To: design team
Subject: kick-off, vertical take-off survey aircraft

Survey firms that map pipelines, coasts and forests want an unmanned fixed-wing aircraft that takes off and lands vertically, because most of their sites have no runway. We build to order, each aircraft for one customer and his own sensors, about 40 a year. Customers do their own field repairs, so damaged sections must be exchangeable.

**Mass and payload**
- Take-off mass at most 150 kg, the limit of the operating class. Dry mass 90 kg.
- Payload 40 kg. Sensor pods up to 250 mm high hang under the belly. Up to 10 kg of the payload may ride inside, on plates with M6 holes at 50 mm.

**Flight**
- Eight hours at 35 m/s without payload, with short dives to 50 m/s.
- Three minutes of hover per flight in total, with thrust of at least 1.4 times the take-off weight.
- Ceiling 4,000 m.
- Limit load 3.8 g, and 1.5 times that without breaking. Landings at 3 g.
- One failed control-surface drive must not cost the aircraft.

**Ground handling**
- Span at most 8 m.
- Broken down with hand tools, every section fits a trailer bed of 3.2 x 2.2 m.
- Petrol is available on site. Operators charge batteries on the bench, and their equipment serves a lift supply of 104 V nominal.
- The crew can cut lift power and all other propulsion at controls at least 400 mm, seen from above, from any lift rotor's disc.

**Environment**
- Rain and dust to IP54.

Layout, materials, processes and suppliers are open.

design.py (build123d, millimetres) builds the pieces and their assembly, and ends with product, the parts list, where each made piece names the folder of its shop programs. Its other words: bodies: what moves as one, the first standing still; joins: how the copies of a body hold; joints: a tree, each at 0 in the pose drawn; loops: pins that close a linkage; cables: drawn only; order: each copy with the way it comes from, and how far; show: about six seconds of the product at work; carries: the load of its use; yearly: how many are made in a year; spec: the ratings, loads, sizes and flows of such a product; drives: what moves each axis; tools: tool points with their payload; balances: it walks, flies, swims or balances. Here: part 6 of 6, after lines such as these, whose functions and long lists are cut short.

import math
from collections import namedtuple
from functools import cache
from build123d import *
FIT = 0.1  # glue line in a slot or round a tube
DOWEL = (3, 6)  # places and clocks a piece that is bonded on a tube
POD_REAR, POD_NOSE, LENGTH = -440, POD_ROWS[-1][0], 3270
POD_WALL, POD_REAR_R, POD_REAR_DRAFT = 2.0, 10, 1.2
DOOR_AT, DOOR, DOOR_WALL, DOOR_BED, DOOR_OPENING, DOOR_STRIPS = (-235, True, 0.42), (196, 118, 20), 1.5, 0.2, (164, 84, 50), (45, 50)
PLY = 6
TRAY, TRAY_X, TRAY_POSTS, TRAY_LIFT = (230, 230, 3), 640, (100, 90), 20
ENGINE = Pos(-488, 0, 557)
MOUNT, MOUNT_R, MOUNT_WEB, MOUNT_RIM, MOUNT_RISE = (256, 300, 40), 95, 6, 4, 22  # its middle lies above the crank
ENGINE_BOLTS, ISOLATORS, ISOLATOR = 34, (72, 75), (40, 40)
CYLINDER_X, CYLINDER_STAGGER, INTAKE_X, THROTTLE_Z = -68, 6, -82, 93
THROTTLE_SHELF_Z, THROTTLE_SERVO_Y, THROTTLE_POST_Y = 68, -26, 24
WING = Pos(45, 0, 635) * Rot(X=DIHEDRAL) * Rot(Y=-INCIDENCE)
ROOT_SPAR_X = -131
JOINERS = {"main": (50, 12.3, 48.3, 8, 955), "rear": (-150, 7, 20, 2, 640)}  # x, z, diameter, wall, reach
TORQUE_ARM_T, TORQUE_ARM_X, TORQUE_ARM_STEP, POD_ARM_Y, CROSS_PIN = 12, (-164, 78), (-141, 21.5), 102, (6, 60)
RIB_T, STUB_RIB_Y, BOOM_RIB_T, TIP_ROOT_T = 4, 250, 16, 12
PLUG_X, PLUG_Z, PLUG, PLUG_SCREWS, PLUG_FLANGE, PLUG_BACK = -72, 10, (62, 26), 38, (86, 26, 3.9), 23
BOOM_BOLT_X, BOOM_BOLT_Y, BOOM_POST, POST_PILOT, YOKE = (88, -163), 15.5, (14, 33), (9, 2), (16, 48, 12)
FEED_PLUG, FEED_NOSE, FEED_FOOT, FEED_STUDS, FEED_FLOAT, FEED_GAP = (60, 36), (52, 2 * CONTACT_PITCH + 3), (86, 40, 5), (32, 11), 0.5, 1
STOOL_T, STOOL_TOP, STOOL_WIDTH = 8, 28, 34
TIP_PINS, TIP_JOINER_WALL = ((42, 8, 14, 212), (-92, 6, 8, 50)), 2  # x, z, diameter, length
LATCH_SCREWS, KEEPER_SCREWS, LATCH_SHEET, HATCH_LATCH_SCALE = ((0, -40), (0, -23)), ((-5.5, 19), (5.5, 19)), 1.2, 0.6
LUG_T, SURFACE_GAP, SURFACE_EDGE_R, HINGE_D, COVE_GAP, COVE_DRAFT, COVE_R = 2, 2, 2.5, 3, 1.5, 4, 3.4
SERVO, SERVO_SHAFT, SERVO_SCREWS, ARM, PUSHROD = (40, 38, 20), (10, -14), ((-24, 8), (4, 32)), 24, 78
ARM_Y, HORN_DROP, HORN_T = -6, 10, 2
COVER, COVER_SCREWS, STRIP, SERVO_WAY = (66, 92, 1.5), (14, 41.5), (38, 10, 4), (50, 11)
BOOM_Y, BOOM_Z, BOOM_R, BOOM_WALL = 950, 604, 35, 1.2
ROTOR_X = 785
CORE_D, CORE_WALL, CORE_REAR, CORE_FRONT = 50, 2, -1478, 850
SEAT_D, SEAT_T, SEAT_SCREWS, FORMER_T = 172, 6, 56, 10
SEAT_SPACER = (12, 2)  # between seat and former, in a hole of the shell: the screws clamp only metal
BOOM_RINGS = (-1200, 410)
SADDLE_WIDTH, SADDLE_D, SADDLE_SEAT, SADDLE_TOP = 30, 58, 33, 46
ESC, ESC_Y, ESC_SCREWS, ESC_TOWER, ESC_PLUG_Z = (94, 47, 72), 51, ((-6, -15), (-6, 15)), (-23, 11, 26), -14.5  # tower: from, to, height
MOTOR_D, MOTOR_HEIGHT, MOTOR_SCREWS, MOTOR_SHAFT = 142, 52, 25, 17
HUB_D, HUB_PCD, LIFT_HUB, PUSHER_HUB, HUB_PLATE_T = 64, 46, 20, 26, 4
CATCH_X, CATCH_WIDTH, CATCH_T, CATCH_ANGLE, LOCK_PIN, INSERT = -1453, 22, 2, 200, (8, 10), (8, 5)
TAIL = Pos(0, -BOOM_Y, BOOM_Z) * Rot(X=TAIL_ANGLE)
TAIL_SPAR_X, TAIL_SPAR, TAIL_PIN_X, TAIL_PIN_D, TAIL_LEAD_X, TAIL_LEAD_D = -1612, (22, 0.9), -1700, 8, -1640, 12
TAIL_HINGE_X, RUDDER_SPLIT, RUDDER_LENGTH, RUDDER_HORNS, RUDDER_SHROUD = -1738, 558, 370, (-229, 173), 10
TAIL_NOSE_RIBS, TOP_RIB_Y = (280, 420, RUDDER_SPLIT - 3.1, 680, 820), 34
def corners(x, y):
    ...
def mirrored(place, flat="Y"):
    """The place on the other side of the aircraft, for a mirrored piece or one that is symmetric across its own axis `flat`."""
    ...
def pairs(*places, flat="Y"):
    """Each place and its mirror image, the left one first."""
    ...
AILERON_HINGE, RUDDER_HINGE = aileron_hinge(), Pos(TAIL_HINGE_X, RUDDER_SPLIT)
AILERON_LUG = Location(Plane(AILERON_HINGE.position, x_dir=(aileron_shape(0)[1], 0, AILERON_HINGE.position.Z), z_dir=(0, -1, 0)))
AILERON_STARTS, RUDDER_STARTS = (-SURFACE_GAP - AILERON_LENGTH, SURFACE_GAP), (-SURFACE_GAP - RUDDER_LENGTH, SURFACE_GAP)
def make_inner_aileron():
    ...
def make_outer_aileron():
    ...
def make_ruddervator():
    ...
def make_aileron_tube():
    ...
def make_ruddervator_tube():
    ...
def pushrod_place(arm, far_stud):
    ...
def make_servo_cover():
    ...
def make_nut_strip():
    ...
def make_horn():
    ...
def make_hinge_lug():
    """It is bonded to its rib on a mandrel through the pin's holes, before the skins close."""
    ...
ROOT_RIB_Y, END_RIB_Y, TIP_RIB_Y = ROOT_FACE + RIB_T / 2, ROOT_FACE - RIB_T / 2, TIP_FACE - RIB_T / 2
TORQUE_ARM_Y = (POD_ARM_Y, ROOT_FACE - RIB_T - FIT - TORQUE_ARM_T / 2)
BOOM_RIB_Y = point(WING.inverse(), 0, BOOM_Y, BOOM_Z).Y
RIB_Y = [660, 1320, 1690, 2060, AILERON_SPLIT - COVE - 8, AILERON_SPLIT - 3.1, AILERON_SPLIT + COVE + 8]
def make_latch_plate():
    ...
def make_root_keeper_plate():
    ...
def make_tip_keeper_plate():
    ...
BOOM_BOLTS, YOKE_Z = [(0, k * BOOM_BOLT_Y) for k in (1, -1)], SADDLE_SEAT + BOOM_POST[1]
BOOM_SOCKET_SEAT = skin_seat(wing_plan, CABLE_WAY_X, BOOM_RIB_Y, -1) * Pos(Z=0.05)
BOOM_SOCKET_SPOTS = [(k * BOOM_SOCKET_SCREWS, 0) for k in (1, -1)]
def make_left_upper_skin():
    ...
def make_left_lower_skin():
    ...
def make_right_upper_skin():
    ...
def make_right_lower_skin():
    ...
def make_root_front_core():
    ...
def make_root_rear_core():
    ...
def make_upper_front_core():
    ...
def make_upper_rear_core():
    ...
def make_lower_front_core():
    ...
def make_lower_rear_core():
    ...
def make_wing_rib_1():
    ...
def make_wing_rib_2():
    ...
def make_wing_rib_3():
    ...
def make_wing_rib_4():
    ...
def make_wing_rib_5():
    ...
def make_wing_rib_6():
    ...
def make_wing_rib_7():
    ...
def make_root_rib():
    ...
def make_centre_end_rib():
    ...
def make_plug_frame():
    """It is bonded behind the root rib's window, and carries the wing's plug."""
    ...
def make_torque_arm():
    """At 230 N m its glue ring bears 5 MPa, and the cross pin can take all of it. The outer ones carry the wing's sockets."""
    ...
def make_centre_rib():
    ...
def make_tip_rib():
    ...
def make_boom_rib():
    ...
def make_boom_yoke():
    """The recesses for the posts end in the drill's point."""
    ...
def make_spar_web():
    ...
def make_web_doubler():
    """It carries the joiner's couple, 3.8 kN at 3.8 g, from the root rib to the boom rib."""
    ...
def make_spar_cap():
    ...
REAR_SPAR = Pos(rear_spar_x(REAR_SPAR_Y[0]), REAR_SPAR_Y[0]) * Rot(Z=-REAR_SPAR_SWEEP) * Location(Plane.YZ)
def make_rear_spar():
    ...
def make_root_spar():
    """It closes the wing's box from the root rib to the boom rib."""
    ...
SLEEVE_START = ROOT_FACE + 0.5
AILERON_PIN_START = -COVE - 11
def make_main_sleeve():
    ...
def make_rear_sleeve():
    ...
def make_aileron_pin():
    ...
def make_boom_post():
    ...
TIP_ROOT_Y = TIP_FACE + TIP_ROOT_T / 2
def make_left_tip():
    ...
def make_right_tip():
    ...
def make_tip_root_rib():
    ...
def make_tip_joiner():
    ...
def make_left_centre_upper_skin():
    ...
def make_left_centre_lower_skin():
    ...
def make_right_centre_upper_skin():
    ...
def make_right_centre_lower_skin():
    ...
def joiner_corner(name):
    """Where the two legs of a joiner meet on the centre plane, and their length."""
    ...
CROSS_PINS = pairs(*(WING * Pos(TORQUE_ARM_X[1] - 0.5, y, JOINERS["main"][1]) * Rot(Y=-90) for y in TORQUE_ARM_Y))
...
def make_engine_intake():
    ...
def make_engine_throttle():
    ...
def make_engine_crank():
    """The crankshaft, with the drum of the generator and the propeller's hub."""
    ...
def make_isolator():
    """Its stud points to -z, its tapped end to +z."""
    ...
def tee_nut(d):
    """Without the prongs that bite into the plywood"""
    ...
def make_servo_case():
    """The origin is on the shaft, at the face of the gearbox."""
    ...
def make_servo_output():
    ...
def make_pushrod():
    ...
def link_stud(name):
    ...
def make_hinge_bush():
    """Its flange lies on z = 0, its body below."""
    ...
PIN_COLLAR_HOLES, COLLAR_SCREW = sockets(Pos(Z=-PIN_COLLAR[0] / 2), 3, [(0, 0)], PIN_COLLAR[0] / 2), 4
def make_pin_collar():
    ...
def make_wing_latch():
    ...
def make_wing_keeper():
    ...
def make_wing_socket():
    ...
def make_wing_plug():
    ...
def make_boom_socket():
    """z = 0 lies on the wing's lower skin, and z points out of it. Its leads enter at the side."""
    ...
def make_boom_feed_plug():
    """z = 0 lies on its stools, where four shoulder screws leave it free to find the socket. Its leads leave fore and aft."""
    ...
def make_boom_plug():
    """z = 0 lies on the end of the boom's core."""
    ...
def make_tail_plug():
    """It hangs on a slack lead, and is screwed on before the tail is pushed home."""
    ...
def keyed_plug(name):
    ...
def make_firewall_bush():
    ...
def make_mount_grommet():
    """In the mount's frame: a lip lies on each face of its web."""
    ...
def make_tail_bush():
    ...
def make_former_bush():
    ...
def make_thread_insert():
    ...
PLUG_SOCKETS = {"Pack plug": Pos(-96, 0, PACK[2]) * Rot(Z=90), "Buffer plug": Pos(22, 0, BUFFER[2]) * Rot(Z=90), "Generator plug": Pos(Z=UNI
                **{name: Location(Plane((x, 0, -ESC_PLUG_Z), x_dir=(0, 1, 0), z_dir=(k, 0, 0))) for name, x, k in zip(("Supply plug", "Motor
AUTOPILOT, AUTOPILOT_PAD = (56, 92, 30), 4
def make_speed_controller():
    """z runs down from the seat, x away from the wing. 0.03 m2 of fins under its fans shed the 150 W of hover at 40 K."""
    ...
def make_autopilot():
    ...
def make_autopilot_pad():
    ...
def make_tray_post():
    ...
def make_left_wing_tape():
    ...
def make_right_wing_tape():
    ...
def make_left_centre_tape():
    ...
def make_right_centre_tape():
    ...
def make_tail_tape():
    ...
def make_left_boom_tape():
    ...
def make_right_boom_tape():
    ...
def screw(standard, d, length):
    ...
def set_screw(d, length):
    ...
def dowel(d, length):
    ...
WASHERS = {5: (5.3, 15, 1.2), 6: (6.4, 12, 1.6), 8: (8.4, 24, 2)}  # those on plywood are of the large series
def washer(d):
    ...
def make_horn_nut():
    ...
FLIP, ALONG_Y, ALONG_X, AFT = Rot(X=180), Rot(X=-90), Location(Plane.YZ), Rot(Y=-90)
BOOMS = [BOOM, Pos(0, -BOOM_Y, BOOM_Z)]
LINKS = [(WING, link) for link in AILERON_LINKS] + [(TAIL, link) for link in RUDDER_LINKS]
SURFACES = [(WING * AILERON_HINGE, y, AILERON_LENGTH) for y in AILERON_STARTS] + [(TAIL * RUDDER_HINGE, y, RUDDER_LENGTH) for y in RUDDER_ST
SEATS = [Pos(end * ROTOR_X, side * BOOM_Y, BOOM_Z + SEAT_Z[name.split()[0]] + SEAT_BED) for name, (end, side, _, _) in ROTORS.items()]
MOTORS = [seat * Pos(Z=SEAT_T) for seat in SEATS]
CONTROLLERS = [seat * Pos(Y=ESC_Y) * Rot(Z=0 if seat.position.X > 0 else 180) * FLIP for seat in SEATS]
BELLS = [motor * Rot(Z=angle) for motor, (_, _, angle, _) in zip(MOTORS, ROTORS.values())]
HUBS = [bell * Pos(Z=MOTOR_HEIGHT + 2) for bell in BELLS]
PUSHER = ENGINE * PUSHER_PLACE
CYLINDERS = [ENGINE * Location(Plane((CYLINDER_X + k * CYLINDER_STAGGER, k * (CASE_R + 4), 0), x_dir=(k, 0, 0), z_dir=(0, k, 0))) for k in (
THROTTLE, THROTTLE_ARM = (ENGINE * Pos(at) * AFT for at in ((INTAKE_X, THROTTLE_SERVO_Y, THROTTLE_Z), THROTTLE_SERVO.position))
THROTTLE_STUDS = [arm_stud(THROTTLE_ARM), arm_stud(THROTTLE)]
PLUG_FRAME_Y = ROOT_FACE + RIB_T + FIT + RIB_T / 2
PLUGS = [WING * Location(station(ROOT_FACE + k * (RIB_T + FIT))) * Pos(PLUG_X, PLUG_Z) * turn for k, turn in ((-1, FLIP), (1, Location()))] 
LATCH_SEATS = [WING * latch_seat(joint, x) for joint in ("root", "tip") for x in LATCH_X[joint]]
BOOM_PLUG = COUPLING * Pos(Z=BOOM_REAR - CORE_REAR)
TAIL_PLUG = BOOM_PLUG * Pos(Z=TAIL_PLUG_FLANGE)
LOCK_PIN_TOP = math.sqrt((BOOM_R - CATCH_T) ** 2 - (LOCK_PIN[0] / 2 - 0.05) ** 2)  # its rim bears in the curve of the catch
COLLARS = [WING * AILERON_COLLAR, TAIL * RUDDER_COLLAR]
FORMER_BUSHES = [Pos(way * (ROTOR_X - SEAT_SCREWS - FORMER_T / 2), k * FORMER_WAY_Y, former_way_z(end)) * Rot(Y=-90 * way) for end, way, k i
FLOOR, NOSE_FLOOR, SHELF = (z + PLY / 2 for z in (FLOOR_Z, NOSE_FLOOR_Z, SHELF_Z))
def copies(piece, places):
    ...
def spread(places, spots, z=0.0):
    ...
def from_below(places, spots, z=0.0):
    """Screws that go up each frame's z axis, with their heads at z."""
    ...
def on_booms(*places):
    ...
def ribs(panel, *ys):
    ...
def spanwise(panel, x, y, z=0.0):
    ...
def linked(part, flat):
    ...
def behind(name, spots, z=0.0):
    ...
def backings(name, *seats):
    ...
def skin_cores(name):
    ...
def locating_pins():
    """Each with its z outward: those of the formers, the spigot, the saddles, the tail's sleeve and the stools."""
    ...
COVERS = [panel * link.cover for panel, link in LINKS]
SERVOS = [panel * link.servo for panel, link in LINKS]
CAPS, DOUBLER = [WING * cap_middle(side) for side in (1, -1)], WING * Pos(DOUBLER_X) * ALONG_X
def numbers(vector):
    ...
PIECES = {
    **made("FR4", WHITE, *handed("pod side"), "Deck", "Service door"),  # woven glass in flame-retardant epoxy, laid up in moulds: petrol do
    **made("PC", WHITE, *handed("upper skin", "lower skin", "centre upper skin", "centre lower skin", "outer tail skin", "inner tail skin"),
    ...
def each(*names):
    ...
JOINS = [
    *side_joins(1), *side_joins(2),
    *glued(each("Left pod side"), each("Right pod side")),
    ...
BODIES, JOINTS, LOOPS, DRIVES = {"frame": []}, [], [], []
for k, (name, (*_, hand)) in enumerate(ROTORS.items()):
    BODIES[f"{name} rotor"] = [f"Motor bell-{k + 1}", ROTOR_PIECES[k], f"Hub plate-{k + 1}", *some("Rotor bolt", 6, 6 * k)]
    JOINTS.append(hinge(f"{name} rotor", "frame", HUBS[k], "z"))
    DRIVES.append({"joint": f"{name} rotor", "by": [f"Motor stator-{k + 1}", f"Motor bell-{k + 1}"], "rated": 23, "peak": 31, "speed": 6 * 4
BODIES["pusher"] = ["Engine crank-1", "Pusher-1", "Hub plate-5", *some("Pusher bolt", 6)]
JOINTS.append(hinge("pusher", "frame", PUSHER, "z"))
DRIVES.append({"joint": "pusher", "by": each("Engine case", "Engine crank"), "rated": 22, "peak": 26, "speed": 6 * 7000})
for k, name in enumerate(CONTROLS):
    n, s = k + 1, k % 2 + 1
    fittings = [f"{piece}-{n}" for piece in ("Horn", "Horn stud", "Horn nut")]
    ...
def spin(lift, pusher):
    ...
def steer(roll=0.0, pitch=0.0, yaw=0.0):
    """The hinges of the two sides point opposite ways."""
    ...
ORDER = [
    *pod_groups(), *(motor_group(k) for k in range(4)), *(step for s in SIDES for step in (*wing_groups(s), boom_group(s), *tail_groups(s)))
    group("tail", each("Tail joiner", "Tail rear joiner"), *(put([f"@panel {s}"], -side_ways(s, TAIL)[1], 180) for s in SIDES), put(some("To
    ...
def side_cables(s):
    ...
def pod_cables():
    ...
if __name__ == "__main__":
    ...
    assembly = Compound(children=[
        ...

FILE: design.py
        Pos(AUTOPILOT_X, 0, SHELF + AUTOPILOT_PAD / 2) * make_autopilot_pad(),  # Autopilot pad-1
        Pos(AUTOPILOT_X, 0, SHELF + AUTOPILOT_PAD) * make_autopilot(),  # Autopilot-1
        Pos(TRAY_X, 0, FLOOR + TRAY_LIFT + TRAY[2] / 2) * make_payload_tray(),  # Payload tray-1
        *copies(make_tray_post(), spread([Pos(Z=FLOOR)], TRAY_SPOTS)),  # Tray post
        *copies(screw("ISO7380", 6, 12), from_below([Pos(Z=FLOOR - PLY)], TRAY_SPOTS) + spread([Pos(Z=FLOOR + TRAY_LIFT + TRAY[2])], TRAY_SPOTS)),  # Tray screw
        # Engine
        *copies(tee_nut(8), spread([frame_place("firewall", 1)], ISOLATOR_SPOTS)),  # Tee nut
        *copies(make_firewall_bush(), from_below([Pos(POD_REAR) * ALONG_X], ENGINE_WAY_SPOTS)),  # Firewall bush

        *copies(make_isolator(), from_below([Pos(SHIELD_X) * ALONG_X], ISOLATOR_SPOTS)),  # Isolator
        MOUNT_PLACE * make_engine_mount(),  # Engine mount-1
        MOUNT_PLACE * make_mount_grommet(),  # Mount grommet-1
        *copies(screw("ISO4762", 8, 30), from_below([MOUNT_PLACE], corners(*ISOLATORS))),  # Mount bolt
        *copies(screw("ISO4762", 8, 20), spread([MOUNT_PLACE], corners(ENGINE_BOLTS, ENGINE_BOLTS), MOUNT_WEB)),  # Engine bolt
        ENGINE * make_engine_case(),  # Engine case-1
        *copies(make_engine_cylinder(), CYLINDERS),  # Engine cylinder
        *copies(make_engine_silencer(), CYLINDERS),  # Engine silencer
        ENGINE * Pos(INTAKE_X) * make_engine_intake(),  # Engine intake-1
        THROTTLE * make_engine_throttle(),  # Engine throttle-1
        ENGINE * make_engine_crank(),  # Engine crank-1
        ENGINE * Pos(Z=THROTTLE_SHELF_Z - SHELF_T / 2) * make_throttle_shelf(),  # Throttle shelf-1
        *copies(screw("ISO7380", 3, 8), spread([ENGINE], THROTTLE_POSTS, THROTTLE_SHELF_Z) + from_below([ENGINE], THROTTLE_SERVO_SPOTS, THROTTLE_SHELF_Z - SHELF_T)),  # Shelf screw
        PUSHER * make_pusher(),  # Pusher-1
        *copies(screw("ISO4762", 6, 40), spread([PUSHER], hub_spots(), PUSHER_HUB + HUB_PLATE_T)),  # Pusher bolt
        # Centre wing
        Pos(joiner_corner("main")[0]) * make_main_joiner(),  # Main joiner-1
        Pos(joiner_corner("rear")[0]) * make_rear_joiner(),  # Rear joiner-1
        *copies(make_main_spar_block(), pairs(clamp_place("main"), flat="Z")),  # Main spar block
        *copies(make_rear_spar_block(), pairs(clamp_place("rear"), flat="Z")),  # Rear spar block
        *copies(washer(8), spread([frame_place("main spar", 1)], clamp_spots("main"))),  # Main spar washer
        *copies(screw("ISO4762", 8, 30), spread([frame_place("main spar", 1)], clamp_spots("main"), WASHERS[8][2])),  # Main spar bolt
        *copies(washer(5), behind("rear spar", clamp_spots("rear"))),  # Rear spar washer
        *copies(screw("ISO4762", 5, 16), behind("rear spar", clamp_spots("rear"), -WASHERS[5][2])),  # Rear spar bolt
        *copies(make_torque_arm(), ribs(WING, *TORQUE_ARM_Y)),  # Torque arm
        *copies(dowel(*CROSS_PIN), CROSS_PINS),  # Cross pin
        *copies(make_centre_rib(), ribs(WING, STUB_RIB_Y)),  # Centre rib
        *copies(make_centre_end_rib(), ribs(WING, END_RIB_Y)),  # Centre end rib
        WING * make_left_centre_upper_skin(),  # Left centre upper skin-1
        WING * make_left_centre_lower_skin(),  # Left centre lower skin-1
        mirrored(WING) * make_right_centre_upper_skin(),  # Right centre upper skin-1
        mirrored(WING) * make_right_centre_lower_skin(),  # Right centre lower skin-1
        WING * make_left_centre_tape(),  # Left centre tape-1
        mirrored(WING) * make_right_centre_tape(),  # Right centre tape-1
        *copies(make_wing_socket(), pairs(PLUGS[0])),  # Wing socket
        *copies(make_wing_plug(), pairs(PLUGS[1])),  # Wing plug
        *copies(screw("ISO10642", 3, 8), pairs(*spread(PLUGS, [(k * PLUG_SCREWS, 0) for k in (1, -1)], PLUG_FLANGE[2]))),  # Connector screw
        # Wings
        *copies(make_spar_web(), pairs(WING * ALONG_X, flat="Z")),  # Spar web
        *copies(make_web_doubler(), [DOUBLER, mirrored(DOUBLER, "Z")]),  # Web doubler
        *copies(make_spar_cap(), pairs(*CAPS, flat="Z")),  # Spar cap
        *copies(make_rear_spar(), pairs(WING * REAR_SPAR, flat="Z")),  # Rear spar
        *copies(make_root_spar(), pairs(WING * Pos(ROOT_SPAR_X) * ALONG_X, flat="Z")),  # Root spar
        *copies(make_root_rib(), ribs(WING, ROOT_RIB_Y)),  # Root rib
        *copies(make_plug_frame(), ribs(WING, PLUG_FRAME_Y)),  # Plug frame
        *copies(make_boom_rib(), ribs(WING, BOOM_RIB_Y)),  # Boom rib
        *copies(make_boom_yoke(), pairs(*spread(SADDLES, [(0, 0)], YOKE_Z + YOKE[2] / 2))),  # Boom yoke
        *copies(make_boom_socket(), pairs(WING * BOOM_SOCKET_SEAT)),  # Boom socket
        *copies(screw("ISO10642", 3, 10), pairs(*spread([FEED], BOOM_SOCKET_SPOTS))),  # Socket screw
        *copies(make_wing_rib_1(), ribs(WING, RIB_Y[0])),  # Wing rib 1
        *copies(make_wing_rib_2(), ribs(WING, RIB_Y[1])),  # Wing rib 2
        *copies(make_wing_rib_3(), ribs(WING, RIB_Y[2])),  # Wing rib 3
        *copies(make_wing_rib_4(), ribs(WING, RIB_Y[3])),  # Wing rib 4
        *copies(make_wing_rib_5(), ribs(WING, RIB_Y[4])),  # Wing rib 5
        *copies(make_wing_rib_6(), ribs(WING, RIB_Y[5])),  # Wing rib 6
        *copies(make_wing_rib_7(), ribs(WING, RIB_Y[6])),  # Wing rib 7
        *copies(make_tip_rib(), ribs(WING, TIP_RIB_Y)),  # Tip rib
        *copies(make_main_sleeve(), spanwise(WING, JOINERS["main"][0], SLEEVE_START, JOINERS["main"][1])),  # Main sleeve
        *copies(make_rear_sleeve(), spanwise(WING, JOINERS["rear"][0], SLEEVE_START, JOINERS["rear"][1])),  # Rear sleeve
        WING * make_left_upper_skin(),  # Left upper skin-1
        WING * make_left_lower_skin(),  # Left lower skin-1
        mirrored(WING) * make_right_upper_skin(),  # Right upper skin-1
        mirrored(WING) * make_right_lower_skin(),  # Right lower skin-1
        WING * make_left_wing_tape(),  # Left wing tape-1
        mirrored(WING) * make_right_wing_tape(),  # Right wing tape-1
        *copies(make_root_front_core(), skin_cores("Root front core")),  # Root front core
        *copies(make_root_rear_core(), skin_cores("Root rear core")),  # Root rear core
        *copies(make_upper_front_core(), skin_cores("Upper front core")),  # Upper front core
        *copies(make_upper_rear_core(), skin_cores("Upper rear core")),  # Upper rear core
        *copies(make_lower_front_core(), skin_cores("Lower front core")),  # Lower front core
        *copies(make_lower_rear_core(), skin_cores("Lower rear core")),  # Lower rear core
        WING * make_left_tip(),  # Left tip-1
        mirrored(WING) * make_right_tip(),  # Right tip-1
        *copies(make_tip_root_rib(), ribs(WING, TIP_ROOT_Y)),  # Tip root rib
        *copies(make_tip_joiner(), spanwise(WING, TIP_PINS[0][0], TIP_ROOT_Y + TIP_ROOT_T / 2 - TIP_PINS[0][3], TIP_PINS[0][1])),  # Tip joiner
        *copies(dowel(*TIP_PINS[1][2:]), spanwise(WING, TIP_PINS[1][0], TIP_ROOT_Y + TIP_ROOT_T / 2 - TIP_PINS[1][3], TIP_PINS[1][1])),  # Tip pin
        *copies(make_wing_latch(), pairs(*LATCH_SEATS, flat="X")),  # Wing latch
        *copies(make_wing_keeper(), pairs(*LATCH_SEATS, flat="X")),  # Wing latch keeper
        *copies(make_latch_plate(), backings("Latch plate", *LATCH_SEATS)),  # Latch plate
        *copies(make_root_keeper_plate(), backings("Root keeper plate", *LATCH_SEATS[:2])),  # Root keeper plate
        *copies(make_tip_keeper_plate(), backings("Tip keeper plate", *LATCH_SEATS[2:])),  # Tip keeper plate
        *copies(screw("ISO7380", 3, 8), pairs(*spread(LATCH_SEATS, LATCH_SCREWS, LATCH_SHEET), *spread(LATCH_SEATS, KEEPER_SCREWS, LATCH_SHEET))),  # Latch screw
        # Control surfaces and servos
        *copies(make_inner_aileron(), pairs(WING * AILERON_HINGE * Pos(Y=AILERON_STARTS[0]), flat="Z")),  # Inner aileron
        *copies(make_outer_aileron(), pairs(WING * AILERON_HINGE * Pos(Y=AILERON_STARTS[1]), flat="Z")),  # Outer aileron
        *copies(make_ruddervator(), pairs(*(TAIL * RUDDER_HINGE * Pos(Y=y) for y in RUDDER_STARTS), flat="Z")),  # Ruddervator
        *copies(make_aileron_tube(), [place for hinge, y, _ in SURFACES[:2] for place in spanwise(hinge, 0, y)]),  # Aileron tube
        *copies(make_ruddervator_tube(), [place for hinge, y, _ in SURFACES[2:] for place in spanwise(hinge, 0, y)]),  # Ruddervator tube
        *copies(make_aileron_pin(), spanwise(WING * AILERON_HINGE, 0, AILERON_PIN_START)),  # Aileron pin
        *copies(make_ruddervator_pin(), spanwise(TAIL * RUDDER_HINGE, 0, RUDDER_PIN_START)),  # Ruddervator pin
        *copies(make_pin_collar(), pairs(*COLLARS)),  # Pin collar
        *copies(set_screw(3, COLLAR_SCREW), pairs(*from_below(COLLARS, [(0, 0)], -HINGE_D / 2 - COLLAR_SCREW))),  # Collar screw
        *copies(make_hinge_lug(), pairs(WING * AILERON_LUG, TAIL * RUDDER_HINGE * Location(Plane.XZ))),  # Hinge lug
        *copies(make_hinge_bush(), pairs(*(hinge * Pos(Y=y + end * length) * Rot(X=90 - 180 * end) for hinge, y, length in SURFACES for end in (0, 1)))),  # Hinge bush
        *copies(make_horn(), linked("horn", "Y")),  # Horn
        *copies(make_servo_cover(), pairs(*(cover * Pos(Z=-COVER[2] / 2) for cover in COVERS), flat="Z")),  # Servo cover
        *copies(make_nut_strip(), pairs(*(panel * strip for panel, link in LINKS for strip in link.strips))
                + spread(DOOR_SEATS, [(0, 0)], -POD_WALL - DOOR_BED - STRIP[2] / 2)),  # Nut strip
        *copies(screw("ISO7380", 3, 8), pairs(*from_below(COVERS, corners(*COVER_SCREWS), -COVER[2]))),  # Cover screw
        *copies(screw("ISO7380", 3, 8), pairs(*from_below(SERVOS, SERVO_SCREWS, -SERVO[2] / 2 - COVER[2]))),  # Servo screw
        *copies(make_servo_case(), linked("servo", "Z") + [ENGINE * THROTTLE_SERVO]),  # Servo
        *copies(make_servo_output(), linked("arm", "Z") + [THROTTLE_ARM]),  # Servo arm
        *copies(make_pushrod(), linked("rod", "Y") + [pushrod_place(THROTTLE_ARM, THROTTLE_STUDS[1])]),  # Pushrod
        *copies(link_stud("Arm stud"), linked("arm_stud", "Y") + THROTTLE_STUDS),  # Arm stud
        *copies(link_stud("Horn stud"), linked("horn_stud", "Y")),  # Horn stud
        *copies(make_horn_nut(), [stud * Pos(Z=-HORN_T) * FLIP for stud in linked("horn_stud", "Y")]),  # Horn nut
        # Booms and lift rotors
        *copies(make_boom_core(), on_booms(CORE)),  # Boom core
        *copies(make_boom_upper_shell(), BOOMS),  # Boom upper shell
        *copies(make_boom_lower_shell(), BOOMS),  # Boom lower shell
        *copies(make_left_boom_tape(), BOOMS),  # Left boom tape
        *copies(make_right_boom_tape(), BOOMS),  # Right boom tape
        *copies(make_rear_boom_ring(), on_booms(Pos(BOOM_RINGS[0]) * ALONG_X)),  # Rear boom ring
        *copies(make_front_boom_ring(), on_booms(Pos(BOOM_RINGS[1]) * ALONG_X)),  # Front boom ring
        *copies(make_front_motor_former(), on_booms(*(Pos(ROTOR_X + k * SEAT_SCREWS) * ALONG_X for k in (-1, 1)))),  # Front motor former
        *copies(make_rear_motor_former(), on_booms(*(Pos(-ROTOR_X + k * SEAT_SCREWS) * ALONG_X for k in (1, -1)))),  # Rear motor former
        *copies(make_former_bush(), on_booms(*FORMER_BUSHES)),  # Former bush
        *copies(make_boom_saddle(), pairs(*(saddle * ALONG_X for saddle in SADDLES), flat="Z")),  # Boom saddle
        *copies(dowel(*DOWEL), locating_pins()),  # Locating pin
        *copies(make_boom_post(), pairs(*spread(SADDLES, BOOM_BOLTS, SADDLE_SEAT))),  # Boom post
        *copies(screw("ISO4762", 6, 55), pairs(*spread(SADDLES, BOOM_BOLTS, YOKE_Z + YOKE[2]))),  # Boom bolt
        *copies(make_plug_stool(), pairs(*(stool * ALONG_X for stool in STOOLS), flat="Z")),  # Plug stool
        *copies(make_boom_feed_plug(), pairs(FEED_MOUNT * Pos(Z=STOOL_TOP))),  # Boom feed plug
        *copies(link_stud("Plug stud"), pairs(*spread([FEED_MOUNT], corners(*FEED_STUDS), STOOL_TOP))),  # Plug stud
        *copies(make_speed_controller(), CONTROLLERS),  # Speed controller
        *copies(keyed_plug("Supply plug"), [place * PLUG_SOCKETS["Supply plug"] for place in CONTROLLERS]),  # Supply plug
        *copies(keyed_plug("Motor plug"), [place * PLUG_SOCKETS["Motor plug"] for place in CONTROLLERS]),  # Motor plug
        *copies(screw("ISO4762", 4, 10), spread(CONTROLLERS, ESC_SCREWS, UNIT_FOOT)),  # Controller screw
        *copies(make_seat_spacer(), spread(SEATS, corners(SEAT_SCREWS, SEAT_SCREWS), -SEAT_SPACER[1] / 2)),  # Seat spacer
        *copies(make_motor_seat(), SEATS),  # Motor seat
        *copies(screw("ISO7380", 5, 16), spread(MOTORS, corners(SEAT_SCREWS, SEAT_SCREWS))),  # Seat screw
        *copies(screw("ISO10642", 6, 16), from_below(SEATS, corners(MOTOR_SCREWS, MOTOR_SCREWS), 0.1)),  # Motor screw
        *copies(make_motor_stator(), MOTORS),  # Motor stator
        *copies(make_motor_winding(), MOTORS),  # Motor winding
        *copies(make_motor_bearing(), [motor * Pos(Z=z) for motor in MOTORS for z in MOTOR_BEARING_Z]),  # Motor bearing
        *copies(make_motor_bell(), BELLS),  # Motor bell
        *copies(make_clockwise_rotor(), [HUBS[0], HUBS[3]]),  # Clockwise rotor
        *copies(make_anticlockwise_rotor(), [HUBS[1], HUBS[2]]),  # Anticlockwise rotor
        *copies(make_hub_plate(), [hub * Pos(Z=LIFT_HUB + HUB_PLATE_T / 2) for hub in HUBS] + [PUSHER * Pos(Z=PUSHER_HUB + HUB_PLATE_T / 2)]),  # Hub plate
        *copies(screw("ISO4762", 6, 35), spread(HUBS, hub_spots(), LIFT_HUB + HUB_PLATE_T)),  # Rotor bolt
        *copies(make_coupling_spigot(), on_booms(COUPLING)),  # Coupling spigot
        *copies(make_coupling_sleeve(), on_booms(COUPLING)),  # Coupling sleeve
        *copies(make_coupling_catch(), on_booms(COUPLING)),  # Coupling catch
        *copies(make_lock_pin(), on_booms(Pos(CATCH_X, 0, LOCK_PIN_TOP - LOCK_PIN[1]))),  # Lock pin
        *copies(screw("ISO7380", 5, 12), on_booms(Pos(CATCH_X, 0, BOOM_R))),  # Catch screw
        *copies(make_thread_insert(), on_booms(Pos(CATCH_X, 0, -CORE_D / 2 - FIT) * FLIP)),  # Thread insert
        *copies(screw("ISO7380", 5, 10), on_booms(Pos(CATCH_X, 0, CATCH_T - BOOM_R) * FLIP)),  # Coupling screw
        *copies(make_boom_plug(), on_booms(BOOM_PLUG)),  # Boom plug
        *copies(make_tail_plug(), on_booms(TAIL_PLUG)),  # Tail plug
        # Tail
        *copies(make_tail_socket(), pairs(TAIL * SOCKET)),  # Tail socket
        *copies(make_socket_cap(), on_booms(Pos(SOCKET_REAR - FIT) * AFT)),  # Socket cap
        *copies(make_spar_seat(), pairs(TAIL * Pos(TAIL_SPAR_X - SPAR_SEAT_LENGTH / 2) * ALONG_X)),  # Spar seat
        *copies(make_tail_spar(), spanwise(TAIL, TAIL_SPAR_X, TAIL_SPAR_Y[0])),  # Tail spar
        *copies(dowel(TAIL_PIN_D, 50), spanwise(TAIL, TAIL_PIN_X, 10)),  # Tail pin
        *copies(make_tail_bush(), spanwise(TAIL, TAIL_LEAD_X, BOOM_R) + on_booms(Pos(-ROTOR_X, -CORE_D / 2) * Rot(X=90))),  # Tail bush
        *copies(make_tail_rib(), ribs(TAIL, *TAIL_RIB_Y)),  # Tail rib
        *copies(make_tail_nose_rib(), ribs(TAIL, *TAIL_NOSE_RIBS)),  # Tail nose rib
        *copies(make_tail_web(), pairs(TAIL * Pos(TAIL_WEB_X, RUDDER_SPLIT) * ALONG_X)),  # Tail web
        mirrored(TAIL) * make_left_outer_tail_skin(),  # Left outer tail skin-1
        mirrored(TAIL) * make_left_inner_tail_skin(),  # Left inner tail skin-1
        TAIL * make_right_outer_tail_skin(),  # Right outer tail skin-1
        TAIL * make_right_inner_tail_skin(),  # Right inner tail skin-1
        *copies(make_tail_tape(), pairs(TAIL, flat="Z")),  # Tail tape
        TAIL_TOP * Pos(TAIL_SPAR_X) * make_tail_joiner(),  # Tail joiner-1
        TAIL_TOP * Pos(TAIL_PIN_X) * make_tail_rear_joiner(),  # Tail rear joiner-1
        *copies(make_top_rib(), ribs(TAIL_TOP, TOP_RIB_Y)),  # Top rib
        TAIL_TOP * make_top_upper_skin(),  # Top upper skin-1
        TAIL_TOP * make_top_lower_skin(),  # Top lower skin-1
    ])

product = {
    "name": "Compound-wing VTOL survey drone",
    "yearly": 40,
    "pieces": PIECES,
    "bodies": BODIES,
    "joins": JOINS,
    "joints": JOINTS,
    "loops": LOOPS,
    "drives": DRIVES,
    # The centre of gravity lies 40 ahead of the rotors' centre when dry, and stays there with fuel and with the payload under the belly
    "tools": [{"on": "Front payload beam-1", "at": numbers(((BEAM_BOLTS[0].X + BEAM_BOLTS[1].X) / 2, 0, BEAM_BOLTS[0].Z)), "payload_kg": 40}],
    "carries": [{"on": each("Front payload beam", "Rear payload beam"), "newtons": 400}, {"on": each("Payload tray"), "newtons": 100}],
    "balances": True,
    # Lift rail, 104 V, 300 A in hover, 680 A at full thrust and 780 A at most: two 14S packs in series, which are unplugged and charged on the bench; 50 mm2 wire,
    #     630 A fuse, contactor, busbars; a 200 A fuse and a pair of 16 mm2 wires through the plugs of wing and boom to each 200 A controller, which runs its own fans;
    #     three phase wires and a Hall lead from there to its motor. The controllers brake and park the rotors. Each pack reports cells and heat to the autopilot by CAN.
    # Avionics rail, 24 V, 15 A from the generator's regulator and 30 A at peak with the 6S buffer pack, both fused on the power board.
    # Starter, 22 V, 80 A for five seconds: the pack's second pair of 10 mm2 wires, a 60 A slow fuse beside the pack, the starter relay ahead of the fuel bay, the regulator's drive.
    #     The relay's coil, 12 V, 0.3 A, has its own fuse behind the stop button's second pole and the engine switch, and drops out with the ignition.
    #     The autopilot closes it by its start output only while it cranks, and commands the regulator by CAN, in flight too; else the wires over the tank are dead.
    # Contactor coil, 24 V, 0.25 A: its own fuse, the stop button's first pole, the arming switch.
    # Ignition and fuel pump, 12 V, 1 A each: a fused converter, the stop button's second pole, the engine switch, then a fuse each.
    #     The three MOSFETs stay on while the autopilot resets; its stop outputs turn each off, and the radio's cut-off output all three.
    # 5 V, 3 A, from the power board on its own fuse: autopilot, radio, airspeed sensor. The servo hub gives the autopilot a second 5 V feed.
    # Servo rail, 24 V, 22 A at peak, from the servo hub: nine servos of 2.4 A, by 1.5 mm2 to each wing and 0.75 mm2 to each tail panel, which loses 0.9 V.
    #     Its leads also carry the autopilot's CAN bus to the servos, with their position sensors, to the motor controllers and to the generator's regulator. The hub feeds payload socket and level probe.
    # The engine's crank pickup goes to the ignition unit, both GNSS antennas to the autopilot, which takes its heading from them, and the dipole in the nose to the radio.
    # Yellow hoses carry fuel, the clear ones total and static pressure.
    "cables": side_cables(1) + side_cables(2) + pod_cables(),
    "order": ORDER,
    "show": [{"move": {**steer(roll=18), **spin(0, 0)}, "seconds": 0.6}, {"move": steer(roll=-18, pitch=22), "seconds": 0.8},
             {"move": {**steer(yaw=22), "throttle": -35}, "seconds": 0.7}, {"move": {**steer(), **spin(5, 1)}, "seconds": 1.8, "steady": True},
             {"move": {**steer(pitch=-12), **spin(8, 5), "throttle": 35}, "seconds": 1.4, "steady": True},
             {"move": {**steer(), **spin(8.5, 8), "throttle": 0}, "seconds": 1.0, "steady": True}],
    "spec": {"grams": 90000, "size": [None, 6935, None], "volts": 104},
}
